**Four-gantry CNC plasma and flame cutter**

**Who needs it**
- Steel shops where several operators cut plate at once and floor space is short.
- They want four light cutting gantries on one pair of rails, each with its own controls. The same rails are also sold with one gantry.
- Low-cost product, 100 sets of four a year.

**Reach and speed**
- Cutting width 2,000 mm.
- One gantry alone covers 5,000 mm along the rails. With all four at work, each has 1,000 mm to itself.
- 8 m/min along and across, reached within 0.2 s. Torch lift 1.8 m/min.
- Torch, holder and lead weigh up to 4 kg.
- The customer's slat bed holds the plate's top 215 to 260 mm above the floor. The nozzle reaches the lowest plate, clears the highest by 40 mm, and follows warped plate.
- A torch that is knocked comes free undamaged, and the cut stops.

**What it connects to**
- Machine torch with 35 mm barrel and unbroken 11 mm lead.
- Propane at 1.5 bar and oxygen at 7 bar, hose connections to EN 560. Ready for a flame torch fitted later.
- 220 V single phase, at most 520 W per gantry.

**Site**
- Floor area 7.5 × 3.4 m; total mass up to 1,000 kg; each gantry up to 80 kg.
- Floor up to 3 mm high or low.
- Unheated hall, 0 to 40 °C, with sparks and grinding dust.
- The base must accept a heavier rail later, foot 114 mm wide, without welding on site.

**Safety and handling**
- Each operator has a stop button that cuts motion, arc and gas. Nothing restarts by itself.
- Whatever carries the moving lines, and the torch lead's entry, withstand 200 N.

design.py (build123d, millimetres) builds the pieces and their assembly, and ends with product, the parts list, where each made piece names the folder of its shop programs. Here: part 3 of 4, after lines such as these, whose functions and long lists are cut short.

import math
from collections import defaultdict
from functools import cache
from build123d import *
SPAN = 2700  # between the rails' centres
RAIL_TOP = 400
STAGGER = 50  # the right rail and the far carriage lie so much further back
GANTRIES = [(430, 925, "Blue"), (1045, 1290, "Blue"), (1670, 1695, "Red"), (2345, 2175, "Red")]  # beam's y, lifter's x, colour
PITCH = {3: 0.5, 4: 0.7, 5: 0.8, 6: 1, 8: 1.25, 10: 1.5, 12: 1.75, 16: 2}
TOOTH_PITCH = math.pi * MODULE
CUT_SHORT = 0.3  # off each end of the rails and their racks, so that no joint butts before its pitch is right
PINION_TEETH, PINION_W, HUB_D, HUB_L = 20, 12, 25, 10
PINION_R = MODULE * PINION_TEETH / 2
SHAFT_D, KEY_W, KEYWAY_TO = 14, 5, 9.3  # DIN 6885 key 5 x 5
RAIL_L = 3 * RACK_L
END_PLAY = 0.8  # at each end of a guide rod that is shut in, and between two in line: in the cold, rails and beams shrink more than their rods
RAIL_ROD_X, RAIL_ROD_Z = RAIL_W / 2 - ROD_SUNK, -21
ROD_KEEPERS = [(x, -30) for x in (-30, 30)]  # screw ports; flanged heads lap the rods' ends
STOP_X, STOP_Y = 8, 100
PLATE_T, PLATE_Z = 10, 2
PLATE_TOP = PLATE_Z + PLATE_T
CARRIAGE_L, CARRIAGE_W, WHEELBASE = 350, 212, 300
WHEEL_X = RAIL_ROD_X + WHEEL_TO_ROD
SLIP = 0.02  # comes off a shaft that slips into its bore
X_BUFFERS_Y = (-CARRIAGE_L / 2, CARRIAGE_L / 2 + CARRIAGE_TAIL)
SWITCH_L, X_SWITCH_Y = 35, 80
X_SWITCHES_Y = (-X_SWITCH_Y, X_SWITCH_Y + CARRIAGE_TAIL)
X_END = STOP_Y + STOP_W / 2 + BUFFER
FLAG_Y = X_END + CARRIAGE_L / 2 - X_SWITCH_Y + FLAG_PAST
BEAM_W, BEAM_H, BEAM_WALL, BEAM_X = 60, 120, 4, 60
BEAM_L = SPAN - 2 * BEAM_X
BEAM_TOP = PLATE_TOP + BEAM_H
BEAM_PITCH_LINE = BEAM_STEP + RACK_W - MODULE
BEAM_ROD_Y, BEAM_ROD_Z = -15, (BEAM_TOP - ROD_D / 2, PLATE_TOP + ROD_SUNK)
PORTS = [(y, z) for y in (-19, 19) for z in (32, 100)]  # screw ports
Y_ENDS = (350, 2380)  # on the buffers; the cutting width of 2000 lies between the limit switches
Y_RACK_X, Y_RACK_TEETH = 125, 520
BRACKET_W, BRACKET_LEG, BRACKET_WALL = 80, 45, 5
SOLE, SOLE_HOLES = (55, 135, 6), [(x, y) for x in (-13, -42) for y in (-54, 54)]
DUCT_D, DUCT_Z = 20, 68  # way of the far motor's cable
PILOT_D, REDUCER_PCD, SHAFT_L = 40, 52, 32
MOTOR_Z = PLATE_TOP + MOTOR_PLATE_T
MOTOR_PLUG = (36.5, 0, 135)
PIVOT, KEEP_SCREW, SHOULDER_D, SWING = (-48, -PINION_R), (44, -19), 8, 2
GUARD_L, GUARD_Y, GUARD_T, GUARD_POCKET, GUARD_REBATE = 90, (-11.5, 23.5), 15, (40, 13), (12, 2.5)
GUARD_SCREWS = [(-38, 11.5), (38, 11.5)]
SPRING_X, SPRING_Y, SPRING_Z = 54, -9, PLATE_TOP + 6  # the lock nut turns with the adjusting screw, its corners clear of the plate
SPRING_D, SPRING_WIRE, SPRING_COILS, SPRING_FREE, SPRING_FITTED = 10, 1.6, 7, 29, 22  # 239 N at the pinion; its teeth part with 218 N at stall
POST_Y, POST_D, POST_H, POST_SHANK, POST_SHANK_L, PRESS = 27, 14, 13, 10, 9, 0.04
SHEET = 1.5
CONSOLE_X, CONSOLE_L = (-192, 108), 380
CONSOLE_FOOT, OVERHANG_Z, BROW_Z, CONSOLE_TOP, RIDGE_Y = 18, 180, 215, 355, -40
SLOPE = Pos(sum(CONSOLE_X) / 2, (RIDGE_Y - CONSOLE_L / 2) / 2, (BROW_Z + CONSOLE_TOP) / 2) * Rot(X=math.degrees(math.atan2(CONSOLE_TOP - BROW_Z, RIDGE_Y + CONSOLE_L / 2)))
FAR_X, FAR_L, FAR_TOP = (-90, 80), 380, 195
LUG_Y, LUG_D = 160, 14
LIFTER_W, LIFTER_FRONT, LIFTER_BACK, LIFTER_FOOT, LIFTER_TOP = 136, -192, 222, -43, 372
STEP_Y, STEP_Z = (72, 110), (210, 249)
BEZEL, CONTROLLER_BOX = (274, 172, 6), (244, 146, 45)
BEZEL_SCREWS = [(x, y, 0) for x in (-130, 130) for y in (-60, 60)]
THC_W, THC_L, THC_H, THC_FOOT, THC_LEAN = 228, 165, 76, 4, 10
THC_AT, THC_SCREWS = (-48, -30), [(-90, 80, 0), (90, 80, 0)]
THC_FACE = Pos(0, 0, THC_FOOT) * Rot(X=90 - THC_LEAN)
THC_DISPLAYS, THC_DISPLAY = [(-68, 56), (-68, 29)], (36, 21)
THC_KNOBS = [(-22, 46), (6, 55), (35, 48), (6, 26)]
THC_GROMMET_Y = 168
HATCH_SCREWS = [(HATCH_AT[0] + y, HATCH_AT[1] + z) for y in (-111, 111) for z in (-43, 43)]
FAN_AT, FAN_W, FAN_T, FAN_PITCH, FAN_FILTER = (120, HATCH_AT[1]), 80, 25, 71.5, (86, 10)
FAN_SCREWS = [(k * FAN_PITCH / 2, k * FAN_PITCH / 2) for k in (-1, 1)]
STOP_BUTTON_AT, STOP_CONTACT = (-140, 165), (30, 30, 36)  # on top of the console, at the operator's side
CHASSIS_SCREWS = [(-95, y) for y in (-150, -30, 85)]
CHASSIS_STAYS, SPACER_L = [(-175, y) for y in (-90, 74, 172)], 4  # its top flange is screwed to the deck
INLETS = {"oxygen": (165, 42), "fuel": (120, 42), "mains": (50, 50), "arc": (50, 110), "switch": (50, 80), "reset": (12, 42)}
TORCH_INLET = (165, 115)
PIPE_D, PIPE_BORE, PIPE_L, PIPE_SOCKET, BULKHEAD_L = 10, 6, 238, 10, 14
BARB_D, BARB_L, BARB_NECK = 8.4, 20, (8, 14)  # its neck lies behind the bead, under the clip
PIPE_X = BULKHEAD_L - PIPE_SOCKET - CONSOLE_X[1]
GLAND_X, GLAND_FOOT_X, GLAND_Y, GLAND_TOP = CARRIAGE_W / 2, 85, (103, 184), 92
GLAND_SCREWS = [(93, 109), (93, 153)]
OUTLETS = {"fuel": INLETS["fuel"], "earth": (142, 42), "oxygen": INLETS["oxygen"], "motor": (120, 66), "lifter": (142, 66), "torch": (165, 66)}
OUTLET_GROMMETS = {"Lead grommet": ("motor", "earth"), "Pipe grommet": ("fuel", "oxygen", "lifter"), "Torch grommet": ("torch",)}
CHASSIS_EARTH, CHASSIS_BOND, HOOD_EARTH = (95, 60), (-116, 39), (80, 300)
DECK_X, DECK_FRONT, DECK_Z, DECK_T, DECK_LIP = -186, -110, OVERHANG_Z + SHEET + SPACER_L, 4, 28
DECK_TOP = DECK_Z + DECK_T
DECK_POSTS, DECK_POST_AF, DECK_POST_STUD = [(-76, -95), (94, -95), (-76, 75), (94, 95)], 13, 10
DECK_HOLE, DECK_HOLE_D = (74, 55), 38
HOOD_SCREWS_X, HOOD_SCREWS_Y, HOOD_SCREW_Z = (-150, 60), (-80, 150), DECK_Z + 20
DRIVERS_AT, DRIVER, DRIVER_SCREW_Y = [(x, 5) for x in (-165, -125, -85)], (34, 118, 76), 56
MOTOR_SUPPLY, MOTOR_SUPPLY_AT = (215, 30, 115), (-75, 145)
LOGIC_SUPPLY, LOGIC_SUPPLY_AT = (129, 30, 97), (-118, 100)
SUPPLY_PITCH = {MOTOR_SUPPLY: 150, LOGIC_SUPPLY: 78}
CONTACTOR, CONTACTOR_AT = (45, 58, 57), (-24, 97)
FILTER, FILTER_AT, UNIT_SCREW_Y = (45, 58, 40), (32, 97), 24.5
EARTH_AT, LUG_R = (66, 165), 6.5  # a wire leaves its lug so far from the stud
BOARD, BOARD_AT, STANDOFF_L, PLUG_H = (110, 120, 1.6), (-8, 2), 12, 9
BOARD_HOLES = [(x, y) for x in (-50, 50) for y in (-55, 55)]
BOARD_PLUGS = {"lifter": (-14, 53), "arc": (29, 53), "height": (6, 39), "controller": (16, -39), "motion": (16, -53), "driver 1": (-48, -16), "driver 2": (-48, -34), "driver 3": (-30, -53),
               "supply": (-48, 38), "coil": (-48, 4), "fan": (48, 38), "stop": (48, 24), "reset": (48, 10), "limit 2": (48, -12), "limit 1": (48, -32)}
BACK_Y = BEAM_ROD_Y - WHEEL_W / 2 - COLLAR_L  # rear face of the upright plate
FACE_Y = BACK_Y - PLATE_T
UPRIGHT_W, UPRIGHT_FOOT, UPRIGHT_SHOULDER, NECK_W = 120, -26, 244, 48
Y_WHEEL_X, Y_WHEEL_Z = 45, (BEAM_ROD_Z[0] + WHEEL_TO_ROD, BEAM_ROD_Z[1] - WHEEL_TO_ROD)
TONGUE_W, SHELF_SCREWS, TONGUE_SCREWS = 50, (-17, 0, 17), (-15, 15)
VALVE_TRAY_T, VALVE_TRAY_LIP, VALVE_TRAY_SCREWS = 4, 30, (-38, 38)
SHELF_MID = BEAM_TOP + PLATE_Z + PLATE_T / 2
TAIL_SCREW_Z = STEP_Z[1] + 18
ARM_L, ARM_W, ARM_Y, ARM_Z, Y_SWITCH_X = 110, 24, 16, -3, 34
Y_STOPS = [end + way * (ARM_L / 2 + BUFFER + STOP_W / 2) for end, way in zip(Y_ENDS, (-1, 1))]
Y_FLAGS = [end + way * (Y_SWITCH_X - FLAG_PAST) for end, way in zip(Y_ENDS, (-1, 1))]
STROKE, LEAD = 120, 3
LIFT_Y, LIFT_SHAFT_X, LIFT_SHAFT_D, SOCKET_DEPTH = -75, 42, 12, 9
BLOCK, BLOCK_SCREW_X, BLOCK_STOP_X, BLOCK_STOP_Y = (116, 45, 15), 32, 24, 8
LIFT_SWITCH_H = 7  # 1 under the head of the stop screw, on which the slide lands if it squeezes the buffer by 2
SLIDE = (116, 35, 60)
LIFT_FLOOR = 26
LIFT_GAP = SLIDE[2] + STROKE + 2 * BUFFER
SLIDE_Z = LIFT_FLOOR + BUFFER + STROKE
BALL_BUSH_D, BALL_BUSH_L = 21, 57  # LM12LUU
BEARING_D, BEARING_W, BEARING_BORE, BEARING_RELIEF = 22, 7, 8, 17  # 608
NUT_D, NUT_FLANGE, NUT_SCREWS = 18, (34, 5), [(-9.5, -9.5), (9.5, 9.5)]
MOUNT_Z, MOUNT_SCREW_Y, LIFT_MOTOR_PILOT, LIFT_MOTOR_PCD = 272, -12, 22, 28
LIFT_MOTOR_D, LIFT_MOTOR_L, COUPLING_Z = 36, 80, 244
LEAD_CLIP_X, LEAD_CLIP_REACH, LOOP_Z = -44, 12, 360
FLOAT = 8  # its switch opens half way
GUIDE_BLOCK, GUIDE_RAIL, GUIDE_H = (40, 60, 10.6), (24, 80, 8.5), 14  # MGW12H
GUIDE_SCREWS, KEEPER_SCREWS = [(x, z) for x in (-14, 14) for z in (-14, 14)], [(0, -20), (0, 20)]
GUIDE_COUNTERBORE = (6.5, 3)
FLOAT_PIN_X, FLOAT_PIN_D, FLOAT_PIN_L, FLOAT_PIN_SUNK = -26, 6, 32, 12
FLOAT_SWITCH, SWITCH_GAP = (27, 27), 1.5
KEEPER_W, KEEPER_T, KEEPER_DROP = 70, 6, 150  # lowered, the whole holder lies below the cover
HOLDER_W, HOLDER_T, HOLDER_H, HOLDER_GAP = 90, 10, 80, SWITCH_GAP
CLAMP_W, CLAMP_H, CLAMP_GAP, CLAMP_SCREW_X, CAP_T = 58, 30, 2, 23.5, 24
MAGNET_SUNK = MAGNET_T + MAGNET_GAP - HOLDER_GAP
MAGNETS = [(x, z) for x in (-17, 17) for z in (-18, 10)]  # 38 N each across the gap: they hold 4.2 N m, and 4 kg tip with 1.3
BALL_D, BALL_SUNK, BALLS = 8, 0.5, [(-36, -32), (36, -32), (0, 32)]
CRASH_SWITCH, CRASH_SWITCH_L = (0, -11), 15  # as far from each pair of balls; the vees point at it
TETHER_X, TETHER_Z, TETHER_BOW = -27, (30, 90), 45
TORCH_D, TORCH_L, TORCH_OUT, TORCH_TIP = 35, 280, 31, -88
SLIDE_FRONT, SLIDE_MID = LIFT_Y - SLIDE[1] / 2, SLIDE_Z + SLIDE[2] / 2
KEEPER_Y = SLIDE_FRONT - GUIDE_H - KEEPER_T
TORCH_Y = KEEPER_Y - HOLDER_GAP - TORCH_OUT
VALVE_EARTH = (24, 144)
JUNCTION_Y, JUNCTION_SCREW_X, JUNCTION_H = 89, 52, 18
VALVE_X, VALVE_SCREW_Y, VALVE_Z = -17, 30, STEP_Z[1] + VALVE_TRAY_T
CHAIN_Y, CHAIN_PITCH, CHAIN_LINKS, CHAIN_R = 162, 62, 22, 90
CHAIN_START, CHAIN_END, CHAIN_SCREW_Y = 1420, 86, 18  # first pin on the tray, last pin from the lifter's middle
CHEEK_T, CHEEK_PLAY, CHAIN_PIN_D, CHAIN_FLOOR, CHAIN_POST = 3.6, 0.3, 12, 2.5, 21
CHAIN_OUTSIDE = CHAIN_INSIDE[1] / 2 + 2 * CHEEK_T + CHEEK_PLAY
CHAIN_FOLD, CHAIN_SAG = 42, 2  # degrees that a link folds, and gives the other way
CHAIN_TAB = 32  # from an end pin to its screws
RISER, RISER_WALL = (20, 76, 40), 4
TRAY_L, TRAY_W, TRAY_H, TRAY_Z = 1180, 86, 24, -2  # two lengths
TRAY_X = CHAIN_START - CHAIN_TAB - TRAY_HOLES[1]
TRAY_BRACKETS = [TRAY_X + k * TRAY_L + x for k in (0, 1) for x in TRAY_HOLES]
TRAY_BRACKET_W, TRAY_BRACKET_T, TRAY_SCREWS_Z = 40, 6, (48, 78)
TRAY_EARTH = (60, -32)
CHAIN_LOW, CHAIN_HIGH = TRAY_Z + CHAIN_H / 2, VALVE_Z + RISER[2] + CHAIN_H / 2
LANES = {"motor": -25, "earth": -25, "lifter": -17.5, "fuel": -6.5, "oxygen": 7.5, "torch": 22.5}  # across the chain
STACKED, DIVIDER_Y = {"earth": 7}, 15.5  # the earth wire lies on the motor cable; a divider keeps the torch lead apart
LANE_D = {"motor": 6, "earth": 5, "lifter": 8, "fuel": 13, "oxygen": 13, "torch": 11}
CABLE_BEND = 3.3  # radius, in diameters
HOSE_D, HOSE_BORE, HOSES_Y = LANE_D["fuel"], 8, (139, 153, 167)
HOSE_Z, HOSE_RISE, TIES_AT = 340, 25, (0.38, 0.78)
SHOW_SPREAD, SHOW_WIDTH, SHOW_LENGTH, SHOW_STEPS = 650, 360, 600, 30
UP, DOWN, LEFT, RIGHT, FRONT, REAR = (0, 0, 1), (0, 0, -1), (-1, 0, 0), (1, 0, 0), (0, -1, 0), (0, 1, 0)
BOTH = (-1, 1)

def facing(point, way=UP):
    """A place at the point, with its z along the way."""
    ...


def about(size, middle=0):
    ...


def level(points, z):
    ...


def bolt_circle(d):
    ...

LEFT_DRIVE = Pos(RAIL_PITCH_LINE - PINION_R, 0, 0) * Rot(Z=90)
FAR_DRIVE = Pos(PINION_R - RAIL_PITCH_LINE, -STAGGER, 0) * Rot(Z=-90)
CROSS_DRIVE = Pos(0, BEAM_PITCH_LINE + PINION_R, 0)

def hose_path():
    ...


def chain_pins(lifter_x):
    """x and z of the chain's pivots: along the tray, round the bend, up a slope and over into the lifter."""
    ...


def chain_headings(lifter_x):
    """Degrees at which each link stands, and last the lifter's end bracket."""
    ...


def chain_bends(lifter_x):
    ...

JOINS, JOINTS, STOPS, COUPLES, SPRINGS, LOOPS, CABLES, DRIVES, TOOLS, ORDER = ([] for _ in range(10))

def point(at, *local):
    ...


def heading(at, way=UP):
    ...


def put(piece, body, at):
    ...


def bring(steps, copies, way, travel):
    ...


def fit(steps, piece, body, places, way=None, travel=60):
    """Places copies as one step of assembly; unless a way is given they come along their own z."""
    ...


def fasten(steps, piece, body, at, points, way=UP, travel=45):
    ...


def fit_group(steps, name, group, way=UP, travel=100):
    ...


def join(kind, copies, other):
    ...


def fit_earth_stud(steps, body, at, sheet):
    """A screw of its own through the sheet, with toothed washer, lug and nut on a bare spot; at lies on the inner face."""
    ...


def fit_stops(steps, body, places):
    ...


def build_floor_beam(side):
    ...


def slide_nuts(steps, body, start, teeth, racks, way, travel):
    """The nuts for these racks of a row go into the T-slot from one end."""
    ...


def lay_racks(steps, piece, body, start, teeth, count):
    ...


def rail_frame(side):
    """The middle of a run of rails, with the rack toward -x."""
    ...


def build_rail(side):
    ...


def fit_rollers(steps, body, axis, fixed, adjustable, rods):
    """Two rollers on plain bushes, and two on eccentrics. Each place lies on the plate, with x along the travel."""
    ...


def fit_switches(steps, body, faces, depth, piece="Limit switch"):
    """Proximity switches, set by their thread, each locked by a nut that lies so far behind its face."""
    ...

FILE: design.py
def fit_post_and_guard(steps, body, drive, plate):
    join("press", fit(steps, "Spring post", body, [drive * Pos(SPRING_X, POST_Y, PLATE_TOP)]), plate)
    fit(steps, "Pinion guard", body, [drive * Pos(Z=PLATE_Z)], DOWN)
    fasten(steps, "Rack screw", body, drive, level(GUARD_SCREWS, PLATE_Z - GUARD_T), DOWN)


def build_drive(name, body, axis, at, track):
    """Geared stepper and pinion on a plate that a spring swings into the rack."""
    start, length, racks = track
    along = (start.inverse() * at).position.X
    rack = racks[int(along // length)]
    swing, pinion, steps = name + " plate", name + " pinion", []
    fit(steps, "Motor plate", swing, [at * Pos(Z=PLATE_TOP)])
    shaft_at = at * Pos(Z=MOTOR_Z) * Rot(Z=-math.degrees(along % TOOTH_PITCH / PINION_R))
    motor = bring(steps, [put("Geared stepper", swing, at * Pos(Z=MOTOR_Z)), put("Reducer shaft", pinion, shaft_at)], UP, 60)
    fasten(steps, "Screw M5x20", swing, at, level(bolt_circle(REDUCER_PCD), PLATE_TOP), DOWN)
    wheel, = fit(steps, "Pinion", pinion, [shaft_at * Pos(Z=-SHAFT_L)], DOWN)
    fasten(steps, "Set screw", pinion, shaft_at, [(0, (SHAFT_D - SLIP) / 2 + 6, PINION_W + HUB_L / 2 - SHAFT_L)], REAR, 10)
    fit_group(ORDER, name + " drive", steps, UP, 200)
    fasten(ORDER, "Shoulder screw", body, at, level([PIVOT, KEEP_SCREW], PLATE_TOP))
    on_line = lambda y: [at * facing((SPRING_X, y, SPRING_Z), REAR)]
    spring, = fit(ORDER, "Mesh spring", body, on_line(SPRING_Y), UP, 30)
    fit(ORDER, "Spring nut", body, on_line(SPRING_Y + SPRING_FITTED), UP, 30)
    fit(ORDER, "Spring screw", body, on_line(POST_Y + POST_D / 2))
    JOINTS.append({"name": swing, "type": "hinge", "on": body, "moves": swing, "at": point(at, *PIVOT, SPRING_Z), "axis": UP, "range": [0, SWING]})
    JOINTS.append({"name": pinion, "type": "hinge", "on": swing, "moves": pinion, "at": point(at, 0, 0, MOTOR_Z), "axis": UP})
    STOPS.append({"joint": swing, "at": 0, "between": [wheel, rack]})
    SPRINGS.append({"copy": spring, "from": [swing, point(at, SPRING_X, SPRING_Y, SPRING_Z)], "to": [body, point(at, SPRING_X, SPRING_Y + SPRING_FITTED, SPRING_Z)]})
    COUPLES.append({"follows": pinion, "drive": axis, "ratio": -sum(heading(at, RIGHT)) * math.degrees(1 / PINION_R), "between": [wheel, rack]})
    # 1 N m running and 2.2 N m holding, through 5:1 at 90 %, on a radius of 15
    DRIVES.append({"joint": axis, "by": motor, "rated": 300, "peak": 600, "speed": 133, "brake": False})


def build_end_carriage(n, side, at, rods):
    body, steps, inward = f"gantry {n}", [], -BOTH[side]
    plate, = fit(steps, ("Console plate", "Far plate")[side], body, [at])
    fit_post_and_guard(steps, body, at * (LEFT_DRIVE, FAR_DRIVE)[side], plate)
    holes = lambda x: [at * facing((x * WHEEL_X, y, PLATE_Z), DOWN) * Rot(Z=90) for y in about(WHEELBASE)]
    fit_rollers(steps, body, f"X{n}", holes(-inward), holes(inward), rods)
    buffers = [fasten(steps, "Buffer", body, at, [(inward * STOP_X, y, PLATE_Z + PLATE_T / 2)], way)[0] for y, way in zip(X_BUFFERS_Y, (FRONT, REAR))]
    if side == 0:
        fit_switches(steps, body, [at * Pos(STOP_X, y, PLATE_Z) for y in X_SWITCHES_Y], PLATE_T)
    fit_group(ORDER, f"{('console', 'far')[side]} carriage {n}", steps, REAR, 2 * RAIL_L + CARRIAGE_L - at.position.Y)
    return buffers


def build_end_block(steps, n, name, at):
    body, group = f"carriage {n}", []
    end_block, = fit(group, "End block", body, [at])
    outer, inner = bring(group, [put("Bearing outer ring", body, at * Pos(Z=-BEARING_W)), put("Bearing inner ring", f"lead screw {n}", at * Pos(Z=-BEARING_W))], heading(at), 20)
    join("press", [outer], end_block)
    buffer, = fit(group, "Buffer", body, [at * Pos(-BLOCK_STOP_X, BLOCK_STOP_Y)])
    fit(group, "Stop screw", body, [at * Pos(-BLOCK_STOP_X, -BLOCK_STOP_Y)])
    fit_switches(group, body, [at * facing((BLOCK_STOP_X, 0, LIFT_SWITCH_H), DOWN)], LIFT_SWITCH_H + BLOCK[2], "Lift switch")
    fit_group(steps, f"{name} block {n}", group, UP if name == "upper" else FRONT)
    fasten(steps, "Screw M5x20", body, at, [(x * BLOCK_SCREW_X, BACK_Y - LIFT_Y, -BLOCK[2] / 2) for x in BOTH], REAR)
    return inner, buffer


def build_floating_head(steps, n, at, carrier):
    """The keeper on its guide, with the switch that finds the plate and the one that sees a crash."""
    slide, head, group = f"slide {n}", f"head {n}", []
    front, face = at * facing((0, SLIDE_FRONT, SLIDE_MID), FRONT), at * Pos(0, KEEPER_Y, SLIDE_MID - KEEPER_DROP)
    pin, = fit(steps, "Float pin", slide, [front * Pos(FLOAT_PIN_X, 0, -FLOAT_PIN_SUNK)])
    join("press", [pin], carrier)
    keeper, = fit(group, "Keeper plate", head, [face])
    bring(group, [put("Guide rail", head, front), put("Guide block", slide, front)], REAR, 40)
    fasten(group, "Screw M4x12", head, front, level(KEEPER_SCREWS, GUIDE_H + KEEPER_T))
    fit_switches(group, head, [front * Pos(*FLOAT_SWITCH, SWITCH_GAP)], GUIDE_H + KEEPER_T - SWITCH_GAP, "Float switch")
    fit_switches(group, head, [face * facing((CRASH_SWITCH[0], 0, CRASH_SWITCH[1]), REAR)], KEEPER_T, "Crash switch")
    fit_group(steps, head, group, FRONT)
    fasten(steps, "Screw M3x35", slide, front, level(GUIDE_SCREWS, GUIDE_COUNTERBORE[1] - SLIDE[1]), DOWN)
    JOINTS.append({"name": f"float {n}", "type": "slide", "on": slide, "moves": head, "at": point(front, 0, 0, GUIDE_H / 2), "axis": UP, "range": [0, FLOAT], "holds_by": "load"})
    STOPS.extend({"joint": f"float {n}", "at": end, "between": [keeper, pin]} for end in (0, FLOAT))
    return keeper, face


def build_torch(steps, n, at, keeper, face):
    head, group, back = f"head {n}", [], face * Pos(Y=-HOLDER_GAP)
    clamp = back * Pos(Y=-TORCH_OUT)
    holder, = fit(group, "Torch holder", head, [clamp])
    magnets = fasten(group, "Magnet", head, back, [(x, -MAGNET_SUNK, z) for x, z in MAGNETS], REAR)
    join("glue", magnets, holder)
    join("magnet", magnets, keeper)
    join("glue", fasten(group, "Locating ball", head, back, [(x, -BALL_SUNK, z) for x, z in BALLS], REAR), holder)
    torch, = fit(group, "Torch", head, [at * Pos(0, TORCH_Y, TORCH_TIP)], FRONT)
    join("clamp", [holder, *fit(group, "Torch cap", head, [clamp], FRONT)], torch)
    fasten(group, "Screw M5x35", head, clamp, [(x * CLAMP_SCREW_X, -CLAMP_GAP / 2 - CAP_T, 0) for x in BOTH], FRONT)
    fit_group(steps, f"torch {n}", group, FRONT)
    fit(steps, "Tether", head, [face * Pos(X=TETHER_X)], FRONT)
    fasten(steps, "Screw M4x8", head, face * Pos(Y=-2), [(TETHER_X, y, z) for y, z in zip((-HOLDER_GAP - HOLDER_T, 0), TETHER_Z)], FRONT)
    TOOLS.append({"on": torch, "at": point(at, 0, TORCH_Y, TORCH_TIP), "payload_kg": 4})

def build_lift(steps, n, at):
    """The Z axis, on the front of the upright plate."""
    body, slide, screw = f"carriage {n}", f"slide {n}", f"lead screw {n}"
    axis = at * Pos(Y=LIFT_Y)
    lower_ring, lower_buffer = build_end_block(steps, n, "lower", axis * Pos(Z=LIFT_FLOOR))
    fit(steps, "Lift shaft", body, [axis * Pos(x * LIFT_SHAFT_X, 0, LIFT_FLOOR - SOCKET_DEPTH) for x in BOTH])
    group, top = [], SLIDE_Z + SLIDE[2]
    carrier, = fit(group, "Lift slide", slide, [axis * Pos(Z=SLIDE_Z)])
    fit(group, "Ball bush", slide, [axis * Pos(x * LIFT_SHAFT_X, 0, top - (SLIDE[2] + BALL_BUSH_L) / 2) for x in BOTH], travel=70)
    for x in BOTH:
        fasten(group, "Set screw", slide, axis, [(x * (LIFT_SHAFT_X + BALL_BUSH_D / 2 + 6), 0, top - SLIDE[2] / 2)], (x, 0, 0))
    nut, lead_screw = bring(group, [put("Lead nut", slide, axis * Pos(Z=top)), put("Lead screw", screw, axis * Pos(Z=LIFT_FLOOR))], UP, 220)
    fasten(group, "Button screw", slide, axis, level(NUT_SCREWS, top + NUT_FLANGE[1]))
    keeper, face = build_floating_head(group, n, at, carrier)
    fit_group(steps, slide, group, UP, 260)
    upper_ring, upper_buffer = build_end_block(steps, n, "upper", axis * Pos(Z=LIFT_FLOOR + LIFT_GAP) * Rot(Y=180))
    join("press", [lower_ring, upper_ring], lead_screw)
    coupling, = fit(steps, "Coupling", screw, [axis * Pos(Z=COUPLING_Z)])

    group, motor_at = [], axis * Pos(Z=MOUNT_Z + PLATE_T)
    fit(group, "Motor mount", body, [at * Pos(Z=MOUNT_Z)])
    motor = bring(group, [put("Lift motor", body, motor_at), put("Lift motor shaft", screw, motor_at)], UP, 40)
    fasten(group, "Screw M3x16", body, axis, level(bolt_circle(LIFT_MOTOR_PCD), MOUNT_Z), DOWN)
    clip = at * facing((LEAD_CLIP_X, MOUNT_SCREW_Y, MOUNT_Z), DOWN)
    fit(group, "Lead clip", body, [clip])
    fasten(group, "Screw M4x8", body, clip, [(LEAD_CLIP_REACH, 0, 1)])
    fit_group(steps, f"lift motor {n}", group)
    fasten(steps, "Screw M5x20", body, at, [(x, BACK_Y - PLATE_T / 2, MOUNT_Z + PLATE_T) for x in TONGUE_SCREWS])
    join("clamp", [lead_screw, motor[1]], coupling)
    build_torch(steps, n, at, keeper, face)

    JOINTS.append({"name": f"Z{n}", "type": "slide", "on": body, "moves": slide, "at": point(axis, 0, 0, SLIDE_Z), "axis": UP, "range": [-STROKE, 0]})
    JOINTS.append({"name": screw, "type": "hinge", "on": body, "moves": screw, "at": point(axis, 0, 0, LIFT_FLOOR), "axis": UP})
    STOPS.extend({"joint": f"Z{n}", "at": end, "between": [carrier, buffer]} for end, buffer in ((-STROKE, lower_buffer), (0, upper_buffer)))
    COUPLES.append({"follows": screw, "drive": f"Z{n}", "ratio": -360 / LEAD, "between": [lead_screw, nut], "unit": True})
    # 0.2 N m at 600 rpm, on a lead of 3 at 36 %
    DRIVES.append({"joint": f"Z{n}", "by": motor, "rated": 150, "peak": 300, "speed": 30, "brake": False})


def build_cross_carriage(beam_steps, n, at, rods):
    body, steps = f"carriage {n}", []
    fit(steps, "Upright plate", body, [at * Pos(Y=BACK_Y)])
    holes = lambda z: [at * facing((x * Y_WHEEL_X, BACK_Y, z), REAR) for x in BOTH]
    fit_rollers(steps, body, f"Y{n}", holes(Y_WHEEL_Z[0]), holes(Y_WHEEL_Z[1]), rods)
    shelf, = fit(steps, "Drive shelf", body, [at * Pos(Z=BEAM_TOP)], REAR)
    fasten(steps, "Screw M5x20", body, at, [(x, FACE_Y, SHELF_MID) for x in SHELF_SCREWS], FRONT)
    fit_post_and_guard(steps, body, at * Pos(Z=BEAM_TOP) * CROSS_DRIVE, shelf)
    fit(steps, "Stop arm", body, [at * Pos(Z=ARM_Z)], REAR)
    fasten(steps, "Screw M5x20", body, at, [(x, FACE_Y, ARM_Z + PLATE_T / 2) for x in TONGUE_SCREWS], FRONT)
    buffers = [fasten(steps, "Buffer", body, at, [(x * ARM_L / 2, ARM_Y, ARM_Z + PLATE_T / 2)], (x, 0, 0))[0] for x in BOTH]
    fit_switches(steps, body, [at * facing((x * Y_SWITCH_X, ARM_Y, PLATE_TOP - 1), DOWN) for x in BOTH], PLATE_TOP - 1 - ARM_Z)
    build_lift(steps, n, at)
    fit_group(beam_steps, f"lifter {n}", steps, LEFT, at.position.X + 50)
    return buffers


def build_crossbeam(n, at, lifter_x):
    body, steps = f"gantry {n}", []
    fit(steps, "Crossbeam", body, [at * Pos(X=BEAM_X)])
    rods = [fasten(steps, piece, body, at, [(x + END_PLAY, BEAM_ROD_Y, z)], RIGHT, SPAN)[0] for piece, x, z in zip(("Top rod", "Bottom rod"), (BEAM_X, CARRIAGE_W / 2), BEAM_ROD_Z)]
    rack_start = at * Pos(Y_RACK_X, BEAM_PITCH_LINE, BEAM_TOP)
    slide_nuts(steps, body, rack_start, Y_RACK_TEETH, [0], LEFT, BEAM_L)
    track = lay_racks(steps, "Beam rack", body, rack_start, Y_RACK_TEETH, 1)
    fasten(steps, "Countersunk screw", body, at, [(x, ARM_Y, PLATE_TOP) for x in Y_FLAGS], DOWN)
    ends = [end - lifter_x for end in Y_ENDS]
    JOINTS.append({"name": f"Y{n}", "type": "slide", "on": body, "moves": f"carriage {n}", "at": point(at, lifter_x, BEAM_ROD_Y, BEAM_TOP - BEAM_H / 2), "axis": RIGHT, "range": ends})
    buffers = build_cross_carriage(steps, n, at * Pos(X=lifter_x), rods)
    stops = fit_stops(steps, body, [at * facing((x, ARM_Y, PLATE_TOP), DOWN) for x in Y_STOPS])
    STOPS.extend({"joint": f"Y{n}", "at": end, "between": [buffer, stop]} for end, buffer, stop in zip(ends, buffers, stops))
    brackets = (at * Pos(X=BEAM_X), at * Pos(X=SPAN - BEAM_X) * Rot(Z=180))
    for end in brackets:
        group = []
        sole, = fit(group, "Bracket sole", body, [end * Pos(Z=PLATE_TOP)])
        bracket, = fit(group, "Beam bracket", body, [end])
        join("weld", [bracket], sole)
        join("snap", fit(group, "Duct grommet", body, [end * facing((-BRACKET_WALL, 0, DUCT_Z), RIGHT)], heading(end, LEFT)), bracket)
        fit_group(steps, sole.lower(), group, heading(end, LEFT))
        fasten(steps, "Screw M8x20", body, end, [(-BRACKET_WALL, y, z) for y, z in PORTS], LEFT)
    fit_group(ORDER, f"crossbeam {n}", steps, UP, 300)
    # The beam is bolted down square, with both carriages against the rails' stops; pushed against them with the drives off, it squares itself again
    fasten(ORDER, "Screw M8x16", body, brackets[0], level(SOLE_HOLES, PLATE_TOP + SOLE[2]))
    fasten(ORDER, "Disc springs", body, brackets[1], level(SOLE_HOLES, PLATE_TOP + SOLE[2]))
    fasten(ORDER, "Shoulder screw", body, brackets[1], level(SOLE_HOLES, PLATE_TOP))
    return track


def link_chain(n, at, lifter_x):
    pivots = [at * Pos(x, CHAIN_Y, z) for x, z in chain_pins(lifter_x)]
    body, steps = f"gantry {n}", []
    before, = fit(steps, "Chain fixed end", body, pivots[:1])
    for k, (pivot, angle, bend) in enumerate(zip(pivots, chain_headings(lifter_x), chain_bends(lifter_x)), 1):
        name, hinge = f"chain {n} link {k}", {"at": point(pivot), "axis": FRONT}
        if k > CHAIN_LINKS:
            link, = fit(steps, "Chain moving end", f"carriage {n}", [pivot], LEFT)
            LOOPS.append({"between": [body, f"carriage {n}"], **hinge})
        else:
            link, = fit(steps, "Chain link", name, [pivot * Rot(Y=-angle)], heading(Rot(Y=-angle), RIGHT))
            swing = {"range": [-bend - CHAIN_SAG, CHAIN_FOLD - bend], "limp": True} if k > 1 else {"range": [0, CHAIN_SAG]}
            JOINTS.append({"name": name, "type": "hinge", "on": body, "moves": name, **hinge, **swing})
        for y in BOTH:
            join("press", fasten(steps, "Chain pin", body, pivot, [(0, y * CHAIN_OUTSIDE, 0)], (0, y, 0)), before)
        body, before = name, link
    fit_group(ORDER, f"chain {n}", steps, UP, 150)


def clip_hoses(steps, body, hoses, ends):
    """A clip near each end; neighbours are staggered."""
    clips = [put("Hose clip", body, at * Pos(Z=2 + 6 * (k % 2))) for k, at in enumerate(ends)]
    steps.append({"put": clips, "in_place": "opened"})
    JOINS.extend([clip, hose, "clamp"] for clip, hose in zip(clips, hoses))


def fit_supply_hoses(steps, body, roots, barbs):
    """The ends of the fuel and the oxygen hose that run through the chain, clipped on their barbs."""
    hoses = [fit(steps, piece, body, [at], travel=BARB_L + 2)[0] for piece, at in zip(("Fuel hose end", "Oxygen hose end"), roots)]
    JOINS.extend([hose, barb, "press"] for hose, barb in zip(hoses, barbs))
    clip_hoses(steps, body, hoses, roots)


def build_chain(n, at, lifter_x):
    body, carriage, lifter, steps = f"gantry {n}", f"carriage {n}", at * Pos(X=lifter_x), []
    tray, = fit(steps, "Valve tray", carriage, [lifter])
    join("weld", fit(steps, "Chain riser", carriage, [lifter * Pos(CHAIN_END - CHAIN_TAB, CHAIN_Y, VALVE_Z)]), tray)
    valves, = fit(steps, "Valve block", carriage, [lifter * Pos(VALVE_X, CHAIN_Y, VALVE_Z)])
    fasten(steps, "Screw M4x8", carriage, lifter, [(VALVE_X, CHAIN_Y + y * VALVE_SCREW_Y, STEP_Z[1]) for y in BOTH], DOWN)
    fit_supply_hoses(steps, carriage, [lifter * facing((VALVE_X + 12.5, CHAIN_Y + LANES[gas], CHAIN_HIGH), RIGHT) for gas in ("fuel", "oxygen")], [valves, valves])
    fit_earth_stud(steps, carriage, lifter * Pos(*VALVE_EARTH, VALVE_Z), VALVE_TRAY_T)
    fit(steps, "Terminal block", carriage, [lifter * Pos(0, JUNCTION_Y, STEP_Z[0] + VALVE_TRAY_T) * Rot(Z=90)])
    fasten(steps, "Screw M4x8", carriage, lifter, [(x * JUNCTION_SCREW_X, JUNCTION_Y, STEP_Z[0] + VALVE_TRAY_T + 3) for x in BOTH])
    fit_group(ORDER, f"valve tray {n}", steps, REAR)
    fasten(ORDER, "Screw M5x12", carriage, lifter, [(x, STEP_Y[0], SHELF_MID) for x in VALVE_TRAY_SCREWS], REAR)
    fit(ORDER, "Tray bracket", body, [at * Pos(X=x) for x in TRAY_BRACKETS], REAR)
    fasten(ORDER, "Screw M5x12", body, at, [(x, BEAM_W / 2 + TRAY_BRACKET_T, z) for x in TRAY_BRACKETS for z in TRAY_SCREWS_Z], REAR)
    for k in (0, 1):
        fit(ORDER, "Chain tray", body, [at * Pos(TRAY_X + k * TRAY_L, CHAIN_Y, TRAY_Z)], REAR, 150)
    fasten(ORDER, "Screw M4x8", body, at, [(x, CHAIN_Y + y * CHAIN_SCREW_Y, TRAY_Z) for x in TRAY_BRACKETS[:1] + TRAY_BRACKETS[2:] for y in BOTH], travel=150)
    fit_earth_stud(ORDER, body, at * Pos(TRAY_X, CHAIN_Y, TRAY_Z) * Pos(*TRAY_EARTH), SHEET)
    link_chain(n, at, lifter_x)
    fasten(ORDER, "Screw M4x8", body, at, [(TRAY_BRACKETS[1], CHAIN_Y + y * CHAIN_SCREW_Y, TRAY_Z + CHAIN_FLOOR) for y in BOTH], travel=100)
    fasten(ORDER, "Screw M4x8", carriage, lifter, [(CHAIN_END - CHAIN_TAB, CHAIN_Y + y * CHAIN_SCREW_Y, VALVE_Z + RISER[2] + CHAIN_FLOOR) for y in BOTH])
    return valves


def build_electrics(n, at, colour):
    body, steps, wall = f"gantry {n}", [], -CONSOLE_X[1]
    fit(steps, f"{colour} side chassis", body, [at])
    for piece, use in (("Mains inlet", "mains"), ("Main switch", "switch"), ("Reset button", "reset"), ("Arc socket", "arc")):
        fasten(steps, piece, body, at, [(wall, *INLETS[use])], LEFT)
    pipes = []
    for gas in ("fuel", "oxygen"):
        group = []
        inlet, = fasten(group, f"{gas.title()} inlet", body, at, [(wall, *INLETS[gas])], LEFT)
        pipes += fasten(group, "Gas pipe", body, at, [(PIPE_X, *INLETS[gas])], RIGHT)
        join("solder", pipes[-1:], inlet)  # tested for leaks before it is fitted
        fit_group(steps, f"{gas} pipe {n}", group, LEFT, PIPE_L + 20)
    fasten(steps, "Bulkhead nut", body, at, [(wall + SHEET, y, z) for y, z in INLETS.values()], RIGHT, PIPE_L + 20)
    fasten(steps, "Torch gland", body, at, [(wall, *TORCH_INLET)], LEFT)
    fasten(steps, "Gland nut", body, at, [(wall + SHEET, *TORCH_INLET)], RIGHT)
    for stud in (CHASSIS_EARTH, CHASSIS_BOND):
        fit_earth_stud(steps, body, at * facing((wall + SHEET, *stud), RIGHT), SHEET)
    fit_group(ORDER, f"side chassis {n}", steps, LEFT, PIPE_L + 20)
    fasten(ORDER, "Screw M4x8", body, at, level(CHASSIS_SCREWS, PLATE_TOP + SHEET))

    steps = []
    plate, = fit(steps, "Gland plate", body, [at])
    for grommet, lanes in OUTLET_GROMMETS.items():
        join("snap", fasten(steps, grommet, body, at, [(GLAND_X - SHEET, *OUTLETS[lane]) for lane in lanes], RIGHT), plate)
    fit_group(ORDER, f"gland plate {n}", steps, RIGHT, 60)
    fasten(ORDER, "Screw M4x8", body, at, level(GLAND_SCREWS, PLATE_TOP + SHEET))
    fit_supply_hoses(ORDER, body, [at * facing((PIPE_X + PIPE_L - BARB_L, *OUTLETS[gas]), RIGHT) for gas in ("fuel", "oxygen")], pipes)
    fasten(ORDER, "Spacer", body, at, level(CHASSIS_STAYS, DECK_Z - SPACER_L))
    fasten(ORDER, "Deck post", body, at, level(DECK_POSTS, PLATE_TOP))

    steps, board = [], at * Pos(*BOARD_AT, DECK_Z + STANDOFF_L)
    deck, = fit(steps, "Deck", body, [at])
    join("press", fasten(steps, "Standoff", body, board, level(BOARD_HOLES, -STANDOFF_L)), deck)
    join("snap", fit(steps, "Deck grommet", body, [at * Pos(*DECK_HOLE, DECK_Z)], DOWN), deck)
    fit(steps, "Relay board", body, [board])
    fasten(steps, "Screw M3x6", body, board, level(BOARD_HOLES, BOARD[2]))
    for piece, places, pitch in (("Stepper driver", DRIVERS_AT, DRIVER_SCREW_Y), ("Contactor", [CONTACTOR_AT], UNIT_SCREW_Y), ("Mains filter", [FILTER_AT], UNIT_SCREW_Y)):
        fasten(steps, piece, body, at, level(places, DECK_TOP))
        fasten(steps, "Screw M4x8", body, at, [(x, y + k * pitch, DECK_TOP + 3) for x, y in places for k in BOTH])
    for piece, size, (x, y) in (("Motor supply", MOTOR_SUPPLY, MOTOR_SUPPLY_AT), ("Logic supply", LOGIC_SUPPLY, LOGIC_SUPPLY_AT)):
        fit(steps, piece, body, [at * Pos(x, y, DECK_TOP)])
        fasten(steps, "Screw M4x8", body, at, [(u, y, DECK_Z) for u in about(SUPPLY_PITCH[size], x)], DOWN)
    fit_earth_stud(steps, body, at * Pos(*EARTH_AT, DECK_TOP), DECK_T)
    fit_group(ORDER, f"deck {n}", steps)
    fasten(ORDER, "Screw M5x12", body, at, level(DECK_POSTS, DECK_TOP))
    fasten(ORDER, "Button screw", body, at, level(CHASSIS_STAYS, OVERHANG_Z), DOWN)


def weld_cover(body, at, wrap, cheeks, xs):
    """A wrap with a cheek welded into each end."""
    steps = []
    shell, = fit(steps, wrap, body, [at])
    ends = fit(steps, cheeks[0], body, [at * Pos(X=xs[0])], LEFT) + fit(steps, cheeks[1], body, [at * Pos(X=xs[1] - SHEET)], RIGHT)
    join("weld", ends, shell)
    return steps, (shell, *ends)


def screw_cover(body, at, points, way):
    """A toothed washer under the first screw bites through the paint, and earths the cover."""
    fasten(ORDER, "Earth washer", body, at, points[:1], way)
    fasten(ORDER, "Screw M4x8", body, at, [Vector(points[0]) + Vector(way), *points[1:]], way)


def build_console(n, at, colour):
    body, side = f"gantry {n}", CONSOLE_X[1]
    steps, (shell, _, cheek) = weld_cover(body, at, f"{colour} console wrap", (f"{colour} console outer cheek", f"{colour} console inner cheek"), CONSOLE_X)
    join("press", fasten(steps, "Clinch nut", body, at, [(side - SHEET, y, z) for y, z in HATCH_SCREWS], LEFT), cheek)
    fasten(steps, "Stop button", body, at, [(*STOP_BUTTON_AT, CONSOLE_TOP)])
    fasten(steps, "Stop contact", body, at, [(*STOP_BUTTON_AT, CONSOLE_TOP - SHEET)], DOWN)
    fit_earth_stud(steps, body, at * facing((HOOD_EARTH[0], CONSOLE_L / 2 - SHEET, HOOD_EARTH[1]), FRONT), SHEET)
    join("snap", fit(steps, "Lead grommet", body, [at * Pos(THC_AT[0], THC_GROMMET_Y, CONSOLE_TOP - SHEET)]), shell)
    bring(steps, [put(piece, body, at * SLOPE) for piece in ("Controller", "Screen", "Keypad", "Gas keys", "Run keys", "Function keys")], heading(SLOPE), 80)
    fasten(steps, "Screw M3x6", body, at * SLOPE * Pos(Z=-SHEET), BEZEL_SCREWS, DOWN)
    unit = at * Pos(*THC_AT, CONSOLE_TOP)
    parts = [put("Height controller", body, unit), put("Knob panel" if colour == "Blue" else "Key panel", body, unit * THC_FACE)]
    parts += [put("Height display", body, unit * THC_FACE * Pos(x, y, 0)) for x, y in THC_DISPLAYS]
    parts += [put("Height knob", body, unit * THC_FACE * Pos(x, y, 2)) for x, y in THC_KNOBS if colour == "Blue"]
    bring(steps, parts, UP, 40)
    fasten(steps, "Screw M4x8", body, unit * Pos(Z=-SHEET), THC_SCREWS, DOWN)
    fit_group(ORDER, f"console {n}", steps, UP, 320)
    fasten(ORDER, "Screw M4x8", body, at, [(x, CONSOLE_L / 2, HOOD_SCREW_Z) for x in HOOD_SCREWS_X], REAR)
    fasten(ORDER, "Screw M4x8", body, at, [(side, y, HOOD_SCREW_Z) for y in HOOD_SCREWS_Y], RIGHT)

    steps, intake = [], at * facing((side + SHEET, *FAN_AT), RIGHT)  # the fan blows filtered air in, so that dust stays out of the hood's gaps
    fit(steps, f"{colour} hatch lid", body, [at * Pos(X=side)])
    fasten(steps, "Fan", body, at, [(side, *FAN_AT)], LEFT)
    fit(steps, "Fan filter", body, [intake])
    fasten(steps, "Screw M4x12", body, intake, level(FAN_SCREWS, 2))
    fit_group(ORDER, f"hatch {n}", steps, RIGHT, 60)
    screw_cover(body, at, [(side + SHEET, y, z) for y, z in HATCH_SCREWS], RIGHT)


def build_covers(n, far, lifter, colour, valves):
    body, carriage = f"gantry {n}", f"carriage {n}"
    steps, _ = weld_cover(body, far, f"{colour} far wrap", (f"{colour} far inner cheek", f"{colour} far outer cheek"), FAR_X)
    fit_group(ORDER, f"far cover {n}", steps, UP, 200)
    for x, way in zip(FAR_X, (LEFT, RIGHT)):
        fasten(ORDER, "Screw M4x8", body, far, [(x, y * LUG_Y, PLATE_Z + PLATE_T / 2) for y in BOTH], way)
    steps, _ = weld_cover(carriage, lifter, f"{colour} lifter wrap", (f"{colour} lifter cheek", f"{colour} lifter chain cheek"), about(LIFTER_W))
    fit_group(ORDER, f"lifter cover {n}", steps, UP, 430)
    for x in BOTH:
        fasten(ORDER, "Screw M4x8", carriage, lifter, [(x * LIFTER_W / 2, MOUNT_SCREW_Y, MOUNT_Z + PLATE_T / 2)], (x, 0, 0))
    screw_cover(carriage, lifter, [(x, LIFTER_BACK, TAIL_SCREW_Z) for x in VALVE_TRAY_SCREWS], REAR)
    barbs = [lifter * Pos(VALVE_X, y, HOSE_Z) for y in HOSES_Y]
    hoses = fit(ORDER, "Fuel hose", carriage, barbs[:1]) + fit(ORDER, "Oxygen hose", carriage, barbs[1:])
    join("press", hoses, valves)
    clip_hoses(ORDER, carriage, hoses, barbs)  # they are closed first, and the cover is then threaded over the hoses
    path = hose_path()
    mouths = [at * Plane(path @ 1, x_dir=REAR, z_dir=path % 1).location for at in barbs]
    couplers = fit(ORDER, "Fuel coupler", carriage, mouths[:1], travel=20) + fit(ORDER, "Hose coupler", carriage, mouths[1:], travel=20)
    JOINS.extend([hose, coupler, "press"] for hose, coupler in zip(hoses, couplers))
    clip_hoses(ORDER, carriage, hoses, [at * Rot(X=180) for at in mouths])
    ties = [put("Hose tie", carriage, barbs[1] * Plane(path @ share, x_dir=REAR, z_dir=path % share).location) for share in TIES_AT]
    ORDER.append({"put": ties, "in_place": "tied"})
    join("tie", ties, hoses[0])


def laid(body, at, d, corners):
    """Points of a cable that runs straight between the corners, and rounds each at over three diameters."""
    corners = [Vector(c) for c in corners]
    ways = [(b - a).normalized() for a, b in zip(corners, corners[1:])]
    marks = [(corners[0], ways[0])]
    for corner, before, after in zip(corners[1:], ways, ways[1:]):
        reach = CABLE_BEND * d * math.tan(math.radians(max(before.get_angle(after), 25)) / 2)
        marks += [(corner - before * reach, before), (corner + after * reach, after)]
    return [[body, point(at, *p), heading(at, tuple(way))] for p, way in marks + [(corners[-1], ways[-1])]]


def wire_gantry(n, at, lifter_x):
    body, carriage, lifter = f"gantry {n}", f"carriage {n}", at * Pos(X=lifter_x)
    pins, angles = chain_pins(lifter_x), chain_headings(lifter_x)

    def cable(d, console=(), lane=None, head=(), on_head=0, finish="black rubber"):
        """From the console, in its lane along tray and chain, into the lifter; its last points may ride on the floating head."""
        chain = []
        if lane:
            y, above = CHAIN_Y + LANES[lane], STACKED.get(lane, 0)
            floor, low = TRAY_Z + CHAIN_FLOOR + d / 2, CHAIN_LOW + above
            console = [*console, (TRAY_X + 380, y - above, floor), (CHAIN_START - 220 - 4 * above, y - above, floor), (CHAIN_START - 80, y, low), (CHAIN_START - CHAIN_TAB, y, low)]
            links = [at * Pos((a[0] + b[0]) / 2, y, (a[1] + b[1]) / 2) * Rot(Y=-angle) for a, b, angle in zip(pins, pins[1:], angles)]
            chain = [[f"chain {n} link {k}", point(link, 0, 0, above), heading(link, RIGHT)] for k, link in enumerate(links, 1)]
            head = [(CHAIN_END - CHAIN_TAB, y, CHAIN_HIGH - above), (head[0], y, CHAIN_HIGH - above), *head[1:]]
        through = (laid(body, at, d, console) if console else []) + chain + (laid(carriage, lifter, d, head) if head else [])
        for mark in through[len(through) - on_head:]:
            mark[0] = f"head {n}"
        CABLES.append({"d": d, "finish": finish, "through": through})

    terminal = lambda place, size, x=0, y=0: (place[0] + x, place[1] + y, DECK_TOP + size[2])
    plug = lambda name: (BOARD_AT[0] + BOARD_PLUGS[name][0], BOARD_AT[1] + BOARD_PLUGS[name][1], DECK_Z + STANDOFF_L + BOARD[2] + PLUG_H)
    inlet = lambda name: (BULKHEAD_L - CONSOLE_X[1], *INLETS[name])
    run = lambda z, *places: [(p[0], p[1], z) for p in places]
    arch = lambda a, b, z: [a, *run(z, a, b), b]
    to_tray = lambda lane: [(TRAY_X - 50, *OUTLETS[lane]), (TRAY_X + 100, CHAIN_Y + LANES[lane], OUTLETS[lane][1])]
    outlet = lambda way, lane: run(OUTLETS[lane][1], way, (way[0], OUTLETS[lane][0])) + to_tray(lane)
    hole = [tuple(Vector(DECK_HOLE) + Vector(11, 0).rotate(Axis.Z, 45 * k)) for k in range(8)] + [(DECK_HOLE[0], DECK_HOLE[1] - 4)]  # places in the deck's grommet

    mains = terminal(FILTER_AT, FILTER, 10, 10)
    (back, y, low), high = inlet("mains"), INLETS["switch"][1]
    for k, finish in zip(BOTH, ("brown rubber", "blue rubber")):
        cable(2.5, [(back + out, y + 3 * k, z) for out, z in ((0, low + 3), (12, low + 3), (12, high - 5), (0, high - 5))], finish=finish)
    cable(6, [(back, y, high + 3), *run(high + 3, hole[0]), *run(284, hole[0], mains), mains])
    lug, hood = SHEET + 2 - CONSOLE_X[1], CONSOLE_L / 2 - SHEET - 2
    on_deck = lambda x, y: (EARTH_AT[0] + x * LUG_R, EARTH_AT[1] + y * LUG_R, DECK_TOP + 2)
    for wire in ([(back, y, low - 4), (back + 30, y, low - 4), *run(CHASSIS_EARTH[1] - LUG_R, (back + 30, CHASSIS_EARTH[0]), (lug, CHASSIS_EARTH[0]))],
                 [*run(CHASSIS_EARTH[1] + LUG_R, (lug, CHASSIS_EARTH[0]), (0, CHASSIS_EARTH[0])), *run(103, (45, DECK_HOLE[1]), DECK_HOLE), *run(215, DECK_HOLE, (97, 64.5), on_deck(1, 0)), on_deck(1, 0)],
                 [on_deck(-1, 0), *run(HOOD_EARTH[1] - 25, on_deck(-1, 0)), *run(HOOD_EARTH[1] - LUG_R, (HOOD_EARTH[0], hood - 15), (HOOD_EARTH[0], hood))],
                 arch(terminal(FILTER_AT, FILTER, 0, 15), on_deck(0, -1), 245)):
        cable(2.5, wire, finish="green rubber")
    cable(5, arch(terminal(FILTER_AT, FILTER, -10, 10), terminal(LOGIC_SUPPLY_AT, LOGIC_SUPPLY, 54), 308))
    cable(5, arch(terminal(FILTER_AT, FILTER, -8, -10), terminal(CONTACTOR_AT, CONTACTOR, 8, -10), 268))
    cable(5, arch(terminal(CONTACTOR_AT, CONTACTOR, 8, 14), terminal(MOTOR_SUPPLY_AT, MOTOR_SUPPLY, 95), 326))
    cable(4, arch(terminal(LOGIC_SUPPLY_AT, LOGIC_SUPPLY, 40), plug("supply"), 304), finish="red rubber")
    fan = (CONSOLE_X[1] - FAN_T, FAN_AT[0] + 29, FAN_AT[1] + 35)
    cable(4, [plug("fan"), *run(fan[2] + 8, plug("fan"), (45, fan[1] - 50)), *run(fan[2], (45, fan[1])), fan], finish="red rubber")  # long enough to lay the lid aside
    cable(3, arch(plug("coil"), terminal(CONTACTOR_AT, CONTACTOR, -10, -10), 262), finish="red rubber")
    contact = (STOP_BUTTON_AT[0], STOP_BUTTON_AT[1] - STOP_CONTACT[1] / 2, CONSOLE_TOP - 14)
    cable(4, [plug("stop"), *run(contact[2], plug("stop"), (contact[0], 120)), contact], finish="yellow rubber")
    cable(3, [inlet("reset"), *run(INLETS["reset"][1], (-80, INLETS["reset"][0])), *run(96, (-80, INLETS["reset"][0]), (-65, hole[8][1]), hole[8]), *run(250, hole[8], (72, 20), plug("reset")), plug("reset")], finish="yellow rubber")
    socket, riser = (THC_AT[0], THC_AT[1] + THC_L + 12, CONSOLE_TOP + 45), (THC_AT[0], THC_GROMMET_Y)
    cable(6, [plug("height"), *run(334, plug("height"), riser), *run(socket[2], riser), socket], finish="grey rubber")
    behind = Vector(heading(SLOPE, DOWN))
    for up, end in ((25, plug("controller")), (0, plug("motion"))):
        start = Vector(point(SLOPE, end[0] - SLOPE.position.X, up, -CONTROLLER_BOX[2]))
        cable(6, [start, start + behind * ((end[1] - start.Y) / behind.Y), end], finish="grey rubber")
    for k, place in enumerate(DRIVERS_AT):
        steps = plug(f"driver {k + 1}")
        cable(4, arch(steps, terminal(place, DRIVER, 0, -19 - 12 * k), 281), finish="grey rubber")
        cable(5, arch(terminal(MOTOR_SUPPLY_AT, MOTOR_SUPPLY, 24 + 14 * k), terminal(place, DRIVER, 0, 42), 325), finish="red rubber")
    cable(4, [inlet("arc"), *run(INLETS["arc"][1], (50, 44), hole[7]), *run(228, hole[7], (66, 26), (33, 34), plug("arc")), plug("arc")], finish="grey rubber")
    front, rear = ((STOP_X, y, PLATE_Z + SWITCH_L) for y in X_SWITCHES_Y)
    cable(3, [front, *run(142, front, hole[6]), *run(238, hole[6], plug("limit 1")), plug("limit 1")])
    cable(3, [rear, *run(52, rear), *run(110, (hole[1][0], 85), hole[1]), *run(262, hole[1], (70, 20), plug("limit 2")), plug("limit 2")])

    left, right, cross = (terminal(place, DRIVER, 0, 22) for place in DRIVERS_AT)
    motor = point(LEFT_DRIVE * Pos(Z=MOTOR_Z), *MOTOR_PLUG)
    cable(6, [left, *run(304, left, hole[4]), *run(motor[2], hole[4], (motor[0], motor[1] + 24)), motor])
    motor = point(Pos(SPAN, STAGGER, MOTOR_Z) * FAR_DRIVE, *MOTOR_PLUG)
    duct = [(BEAM_X - 32, 0), (SPAN - 3, 0), (SPAN - 3, motor[1] - 24)]
    cable(6, [right, *run(296, right, (10, 33), (42, 33), hole[5]), *run(155, hole[5], duct[0]), *run(DUCT_Z, *duct), *run(motor[2], duct[2], (motor[0], duct[2][1])), motor])
    motor = point(CROSS_DRIVE * Pos(Z=BEAM_TOP + MOTOR_Z), *MOTOR_PLUG)
    cable(LANE_D["motor"], [cross, *run(288, cross, hole[2]), *outlet(hole[2], "motor")], "motor", [26, (26, 105, CHAIN_HIGH), *run(motor[2], (59, 72), (59, motor[1])), motor])
    post = lambda x: (x, JUNCTION_Y, STEP_Z[0] + VALVE_TRAY_T + JUNCTION_H)
    cable(LANE_D["lifter"], [plug("lifter"), *run(245, plug("lifter"), hole[3]), *outlet(hole[3], "lifter")], "lifter", [15, *run(CHAIN_HIGH, post(15)), post(15)], finish="grey rubber")
    for gas, finish in (("fuel", "#a8434a rubber"), ("oxygen", "#1f86ad rubber")):
        cable(HOSE_D, [(PIPE_X + PIPE_L, *OUTLETS[gas]), *to_tray(gas)], gas, [VALVE_X + 12.5 + BARB_L], finish=finish)

    (y, z), tray = OUTLETS["earth"], (TRAY_X + TRAY_EARTH[0], CHAIN_Y + TRAY_EARTH[1], TRAY_Z + 2)
    bond, valves = run(CHASSIS_BOND[1] - LUG_R, (lug, CHASSIS_BOND[0]), (-87, CHASSIS_BOND[0])), (VALVE_EARTH[0], VALVE_EARTH[1] - LUG_R, VALVE_Z + 2)
    cable(LANE_D["earth"], [*bond, *run(26, (-87, -40), (-87, y), (40, y)), *run(z, (80, y), (130, y)), *run(25, (190, tray[1]), (tray[0] - LUG_R, tray[1])), Vector(tray) - (LUG_R, 0)], finish="green rubber")
    cable(LANE_D["earth"], [Vector(tray) + (LUG_R, 0, 0.5)], "earth", [valves[0], valves], finish="green rubber")

    # The torch's lead is one piece from the plasma source, threaded through before the torch is screwed onto it. Beyond its clip it stands in a loop, which the stroke draws out
    torch, clip = (0, TORCH_Y, TORCH_TIP + TORCH_L), MOUNT_Z - LANE_D["torch"] / 2 - 1
    over = [*run(LOOP_Z, (6, 153), (6, 112)), (LEAD_CLIP_X, 62, 325), *run(clip, (LEAD_CLIP_X, 14), (LEAD_CLIP_X, -84)), *run(LOOP_Z, (LEAD_CLIP_X, -84), torch), torch]
    cable(LANE_D["torch"], [*[(x - CONSOLE_X[1], *TORCH_INLET) for x in (-28, 0, 48)], (60, *OUTLETS["torch"]), *to_tray("torch")], "torch", [6, *over], 1)

    cable(4, head=[post(-22), *run(VALVE_Z + 25, post(-22), (-22, CHAIN_Y - 42))])
    cable(4, head=[post(3), *run(MOUNT_Z + 60, post(3), (0, LIFT_Y + LIFT_MOTOR_D / 2))], finish="red rubber")
    gap, proud = UPRIGHT_W / 2 + 3, SWITCH_L - LIFT_SWITCH_H
    tail = (-BLOCK_STOP_X, LIFT_Y, LIFT_FLOOR + LIFT_GAP + proud)
    cable(3, head=[post(-34), *run(tail[2] + 11, post(-34), (-34, FACE_Y), tail), tail])
    tail = (BLOCK_STOP_X, LIFT_Y, LIFT_FLOOR - proud)
    cable(3, head=[post(39), *run(255, post(39), (gap, 20), (gap, FACE_Y - 12)), *run(tail[2] - 14, (gap, FACE_Y - 12), tail), tail])
    for x in BOTH:
        tail = (x * Y_SWITCH_X, ARM_Y, PLATE_TOP - 1 - SWITCH_L)
        cable(3, head=[post(x * 44), *run(250, post(x * 44), (x * gap, 20), (x * gap, FACE_Y - 4)), *run(tail[2] - 13, (x * gap, FACE_Y - 4), tail), tail])
    tail = (CRASH_SWITCH[0] + 4, KEEPER_Y + CRASH_SWITCH_L - 2.5, SLIDE_MID - KEEPER_DROP + CRASH_SWITCH[1])
    cable(3, head=[post(34), *run(260, post(34), (52, -55)), *run(LOOP_Z, (52, -55), (52, tail[1])), *run(tail[2], (52, tail[1])), tail], on_head=3)
    tail = (FLOAT_SWITCH[0], SLIDE_FRONT - SWITCH_GAP - SWITCH_L, SLIDE_MID + FLOAT_SWITCH[1])
    drop = (tail[0], tail[1] - 14)
    cable(3, head=[post(29), *run(265, post(29), (36, 62), (42, -90)), *run(LOOP_Z, (42, -90), drop), *run(tail[2], drop), tail], on_head=3)

def build_gantry(n, y, lifter_x, colour, rails):
    body, at = f"gantry {n}", Pos(0, y, RAIL_TOP)
    far, lifter = at * Pos(SPAN, STAGGER, 0), at * Pos(X=lifter_x)
    # The range is that of one gantry alone on the rails, as it is sold; with four on them each gets only as far as its neighbour's buffers
    ends = [X_END - X_BUFFERS_Y[0] - y, 2 * RAIL_L - X_END - X_BUFFERS_Y[1] - y]
    JOINTS.append({"name": f"X{n}", "type": "slide", "on": "base", "moves": body, "at": point(at, 0, 0, RAIL_ROD_Z), "axis": REAR, "range": ends})
    buffers = build_end_carriage(n, 0, at, rails[0][1])
    build_end_carriage(n, 1, far, rails[1][1])
    track = build_crossbeam(n, at, lifter_x)
    build_drive(f"X{n} left", body, f"X{n}", at * LEFT_DRIVE, rails[0][0])
    build_drive(f"X{n} right", body, f"X{n}", far * FAR_DRIVE, rails[1][0])
    build_drive(f"Y{n}", f"carriage {n}", f"Y{n}", lifter * Pos(Z=BEAM_TOP) * CROSS_DRIVE, track)
    valves = build_chain(n, at, lifter_x)
    build_electrics(n, at, colour)
    build_console(n, at, colour)
    build_covers(n, far, lifter, colour, valves)
    wire_gantry(n, at, lifter_x)
    return list(zip(ends, buffers))


def build_machine():
    for side in (0, 1):
        build_floor_beam(side)
    rails = [build_rail(side) for side in (0, 1)]
    fasten(ORDER, "Countersunk screw", "base", rail_frame(0), [(STOP_X, y * (RAIL_L - FLAG_Y), 0) for y in BOTH])
    limits = [build_gantry(n, *gantry, rails) for n, gantry in enumerate(GANTRIES, 1)]
    stops = fit_stops(ORDER, "base", [rail_frame(side) * Pos(STOP_X, y * (RAIL_L - STOP_Y), 0) for side in (0, 1) for y in BOTH])
    for side in (0, 1):
        for y in BOTH:
            fasten(ORDER, "Keeper screw", "base", rail_frame(side), [(x, y * (RAIL_L - CUT_SHORT), z) for x, z in ROD_KEEPERS], (0, y, 0))
    for n, ends in enumerate(limits, 1):
        STOPS.extend({"joint": f"X{n}", "at": end, "between": [buffer, stop]} for (end, buffer), stop in zip(ends, stops))


def cut_plate():
    numbers, start = range(1, len(GANTRIES) + 1), GANTRIES[0][1]
    travel = lambda first, others, seconds: {"move": {f"X{n}": SHOW_SPREAD * n + (others if n > 1 else first) for n in numbers}, "seconds": seconds}
    lift = lambda z: {"move": {f"Z{n}": z for n in numbers}, "seconds": 0.4}
    pose = lambda shift: {"Y1": shift} | {f"chain 1 link {k}": round(now - drawn, 4) for k, (now, drawn) in enumerate(zip(chain_bends(start + shift)[:-1], chain_bends(start)), 1)}
    poses = [pose(SHOW_WIDTH * step / SHOW_STEPS) for step in range(SHOW_STEPS + 1)]
    moving = [name for name in poses[0] if any(abs(values[name]) > 0.005 for values in poses)]
    cross = lambda run: [{"move": {name: values[name] for name in moving}, "seconds": 0.9 / SHOW_STEPS, "steady": True} for values in run[1:]]
    return [travel(0, 0, 1.3), lift(5 - STROKE), *cross(poses), travel(SHOW_LENGTH, SHOW_LENGTH, 0.6), *cross(poses[::-1]), travel(0, 2 * SHOW_LENGTH, 0.6), lift(0)]


# ================================================================ pieces
S235, DC01, C45, FREE_CUTTING = "mild steel S235", "steel DC01", "steel C45", "free-cutting steel 11SMnPb30"
EXTRUDED, ALUMINIUM, SHAFTING, GALVANISED = "aluminium 6063-T6", "aluminium 6061-T6", "hardened shaft steel", "galvanised steel DX51D"
BLACK, PAINT = "#2e3032 paint", {"Blue": "#0a6fbe paint", "Red": "#d2142d paint"}
MADE = [
    (S235, BLACK, ["Foot plate", "Foot tube", "Flange", "Short flange", "Web", "Coped web", "End plate", "Fishplate", "Seat pad", "Seat clip", "Jack boss",
                   "Beam bracket", "Bracket sole", "Valve tray", "Chain riser"]),
    (S235, "blackened steel", ["Jack head"]),
    (S235, "zinc steel", ["Motor plate", "Tray bracket"]),
    (FREE_CUTTING, "blackened steel", ["Jack stud", "Axle bush", "Eccentric bush", "Spring post", "Deck post"]),
    (C45, "blackened steel", ["Rail rack", "Pinion", "Keeper plate"]),
    (C45, BLACK, ["Beam rack"]),  # too long for the blacking tank: painted, with the teeth masked
    (EXTRUDED, "aluminium", ["Rail", "Crossbeam"]),  # the rails are too long for the anodising tank and stay bare
    (SHAFTING, "chrome", ["Long rail rod", "Short rail rod", "Top rod", "Bottom rod", "Lift shaft"]),
    (ALUMINIUM, "black anodised aluminium", ["Console plate", "Far plate", "Upright plate", "Drive shelf", "Stop arm", "Motor mount", "Pinion guard"]),
    (ALUMINIUM, "aluminium", ["End block", "Lift slide", "Torch holder", "Torch cap", "Stop block"]),
    ("brass C360", "brass", ["Gas pipe"]),
    ("aluminium 5052-H32", "aluminium", ["Deck"]),
    (GALVANISED, "zinc steel", ["Chain tray", "Gland plate"]),
    ("spring steel", "steel", ["Mesh spring"]),
    ("FR4", "green plastic", ["Relay board"]),
]
PAINTED = ["console wrap", "console outer cheek", "console inner cheek", "hatch lid", "side chassis", "far wrap", "far outer cheek", "far inner cheek", "lifter wrap", "lifter cheek", "lifter chain cheek"]
STANDARD = {
    "Splice bolt": "ISO4017 M12x20", "Clip bolt": "ISO4017 M10x25", "Pad bolt": "ISO4017 M10x10", "Rail bolt": "ISO4017 M8x20", "Rail nut": "ISO4032 M8",
    "Jack nut": "ISO4035 M16", "Jack screw": "ISO10642 M8x20", "Rack screw": "ISO10642 M4x20", "Countersunk screw": "ISO10642 M5x12", "Stop screw": "ISO4762 M8x10",
    "Screw M8x20": "ISO4762 M8x20", "Screw M8x16": "ISO4762 M8x16", "Screw M5x35": "ISO4762 M5x35", "Screw M5x20": "ISO4762 M5x20", "Screw M5x12": "ISO4762 M5x12",
    "Screw M4x12": "ISO4762 M4x12", "Screw M3x16": "ISO4762 M3x16", "Screw M4x8": "ISO7380 M4x8", "Screw M3x6": "ISO7380 M3x6",
    "Set screw": "ISO4026 M5x6", "Spring screw": "ISO4026 M6x35", "Spring nut": "ISO7040 M6", "Earth nut": "ISO4032 M4", "Switch nut": "ISO4035 M8x1", "Bulkhead nut": "ISO4035 M16x1.5",
    "Jack bolt": "ISO4017 M10x60", "Block screw": "ISO10642 M6x25", "Rack nut": "ISO4032 M4", "Screw M3x35": "ISO4762 M3x35", "Button screw": "ISO7380 M4x12",
    "Gland nut": "ISO4035 M20x1.5", "Clinch nut": "CLINCH M4", "Float pin": "ISO2338 6x32", "Standoff": "STANDOFF M3x12", "Magnet": "MAGNET 20x5", "Locating ball": "BALL 8",
}


def unit(name, finish, grams, threads=(), **more):
    return {"bought": name, "finish": finish, "grams": grams, **({"threads": list(threads)} if threads else {}), **more}


def male(d, pitch, z0, z1):
    return [{"male": True, "d": d, "pitch": pitch, "from": [0, 0, z0], "to": [0, 0, z1]}]


def female(d, points, depth, pitch=None, way=UP):
    return [{"male": False, "d": d, "pitch": pitch or PITCH[d], "from": list(Vector(p)), "to": list(Vector(p) + Vector(way) * depth)} for p in points]
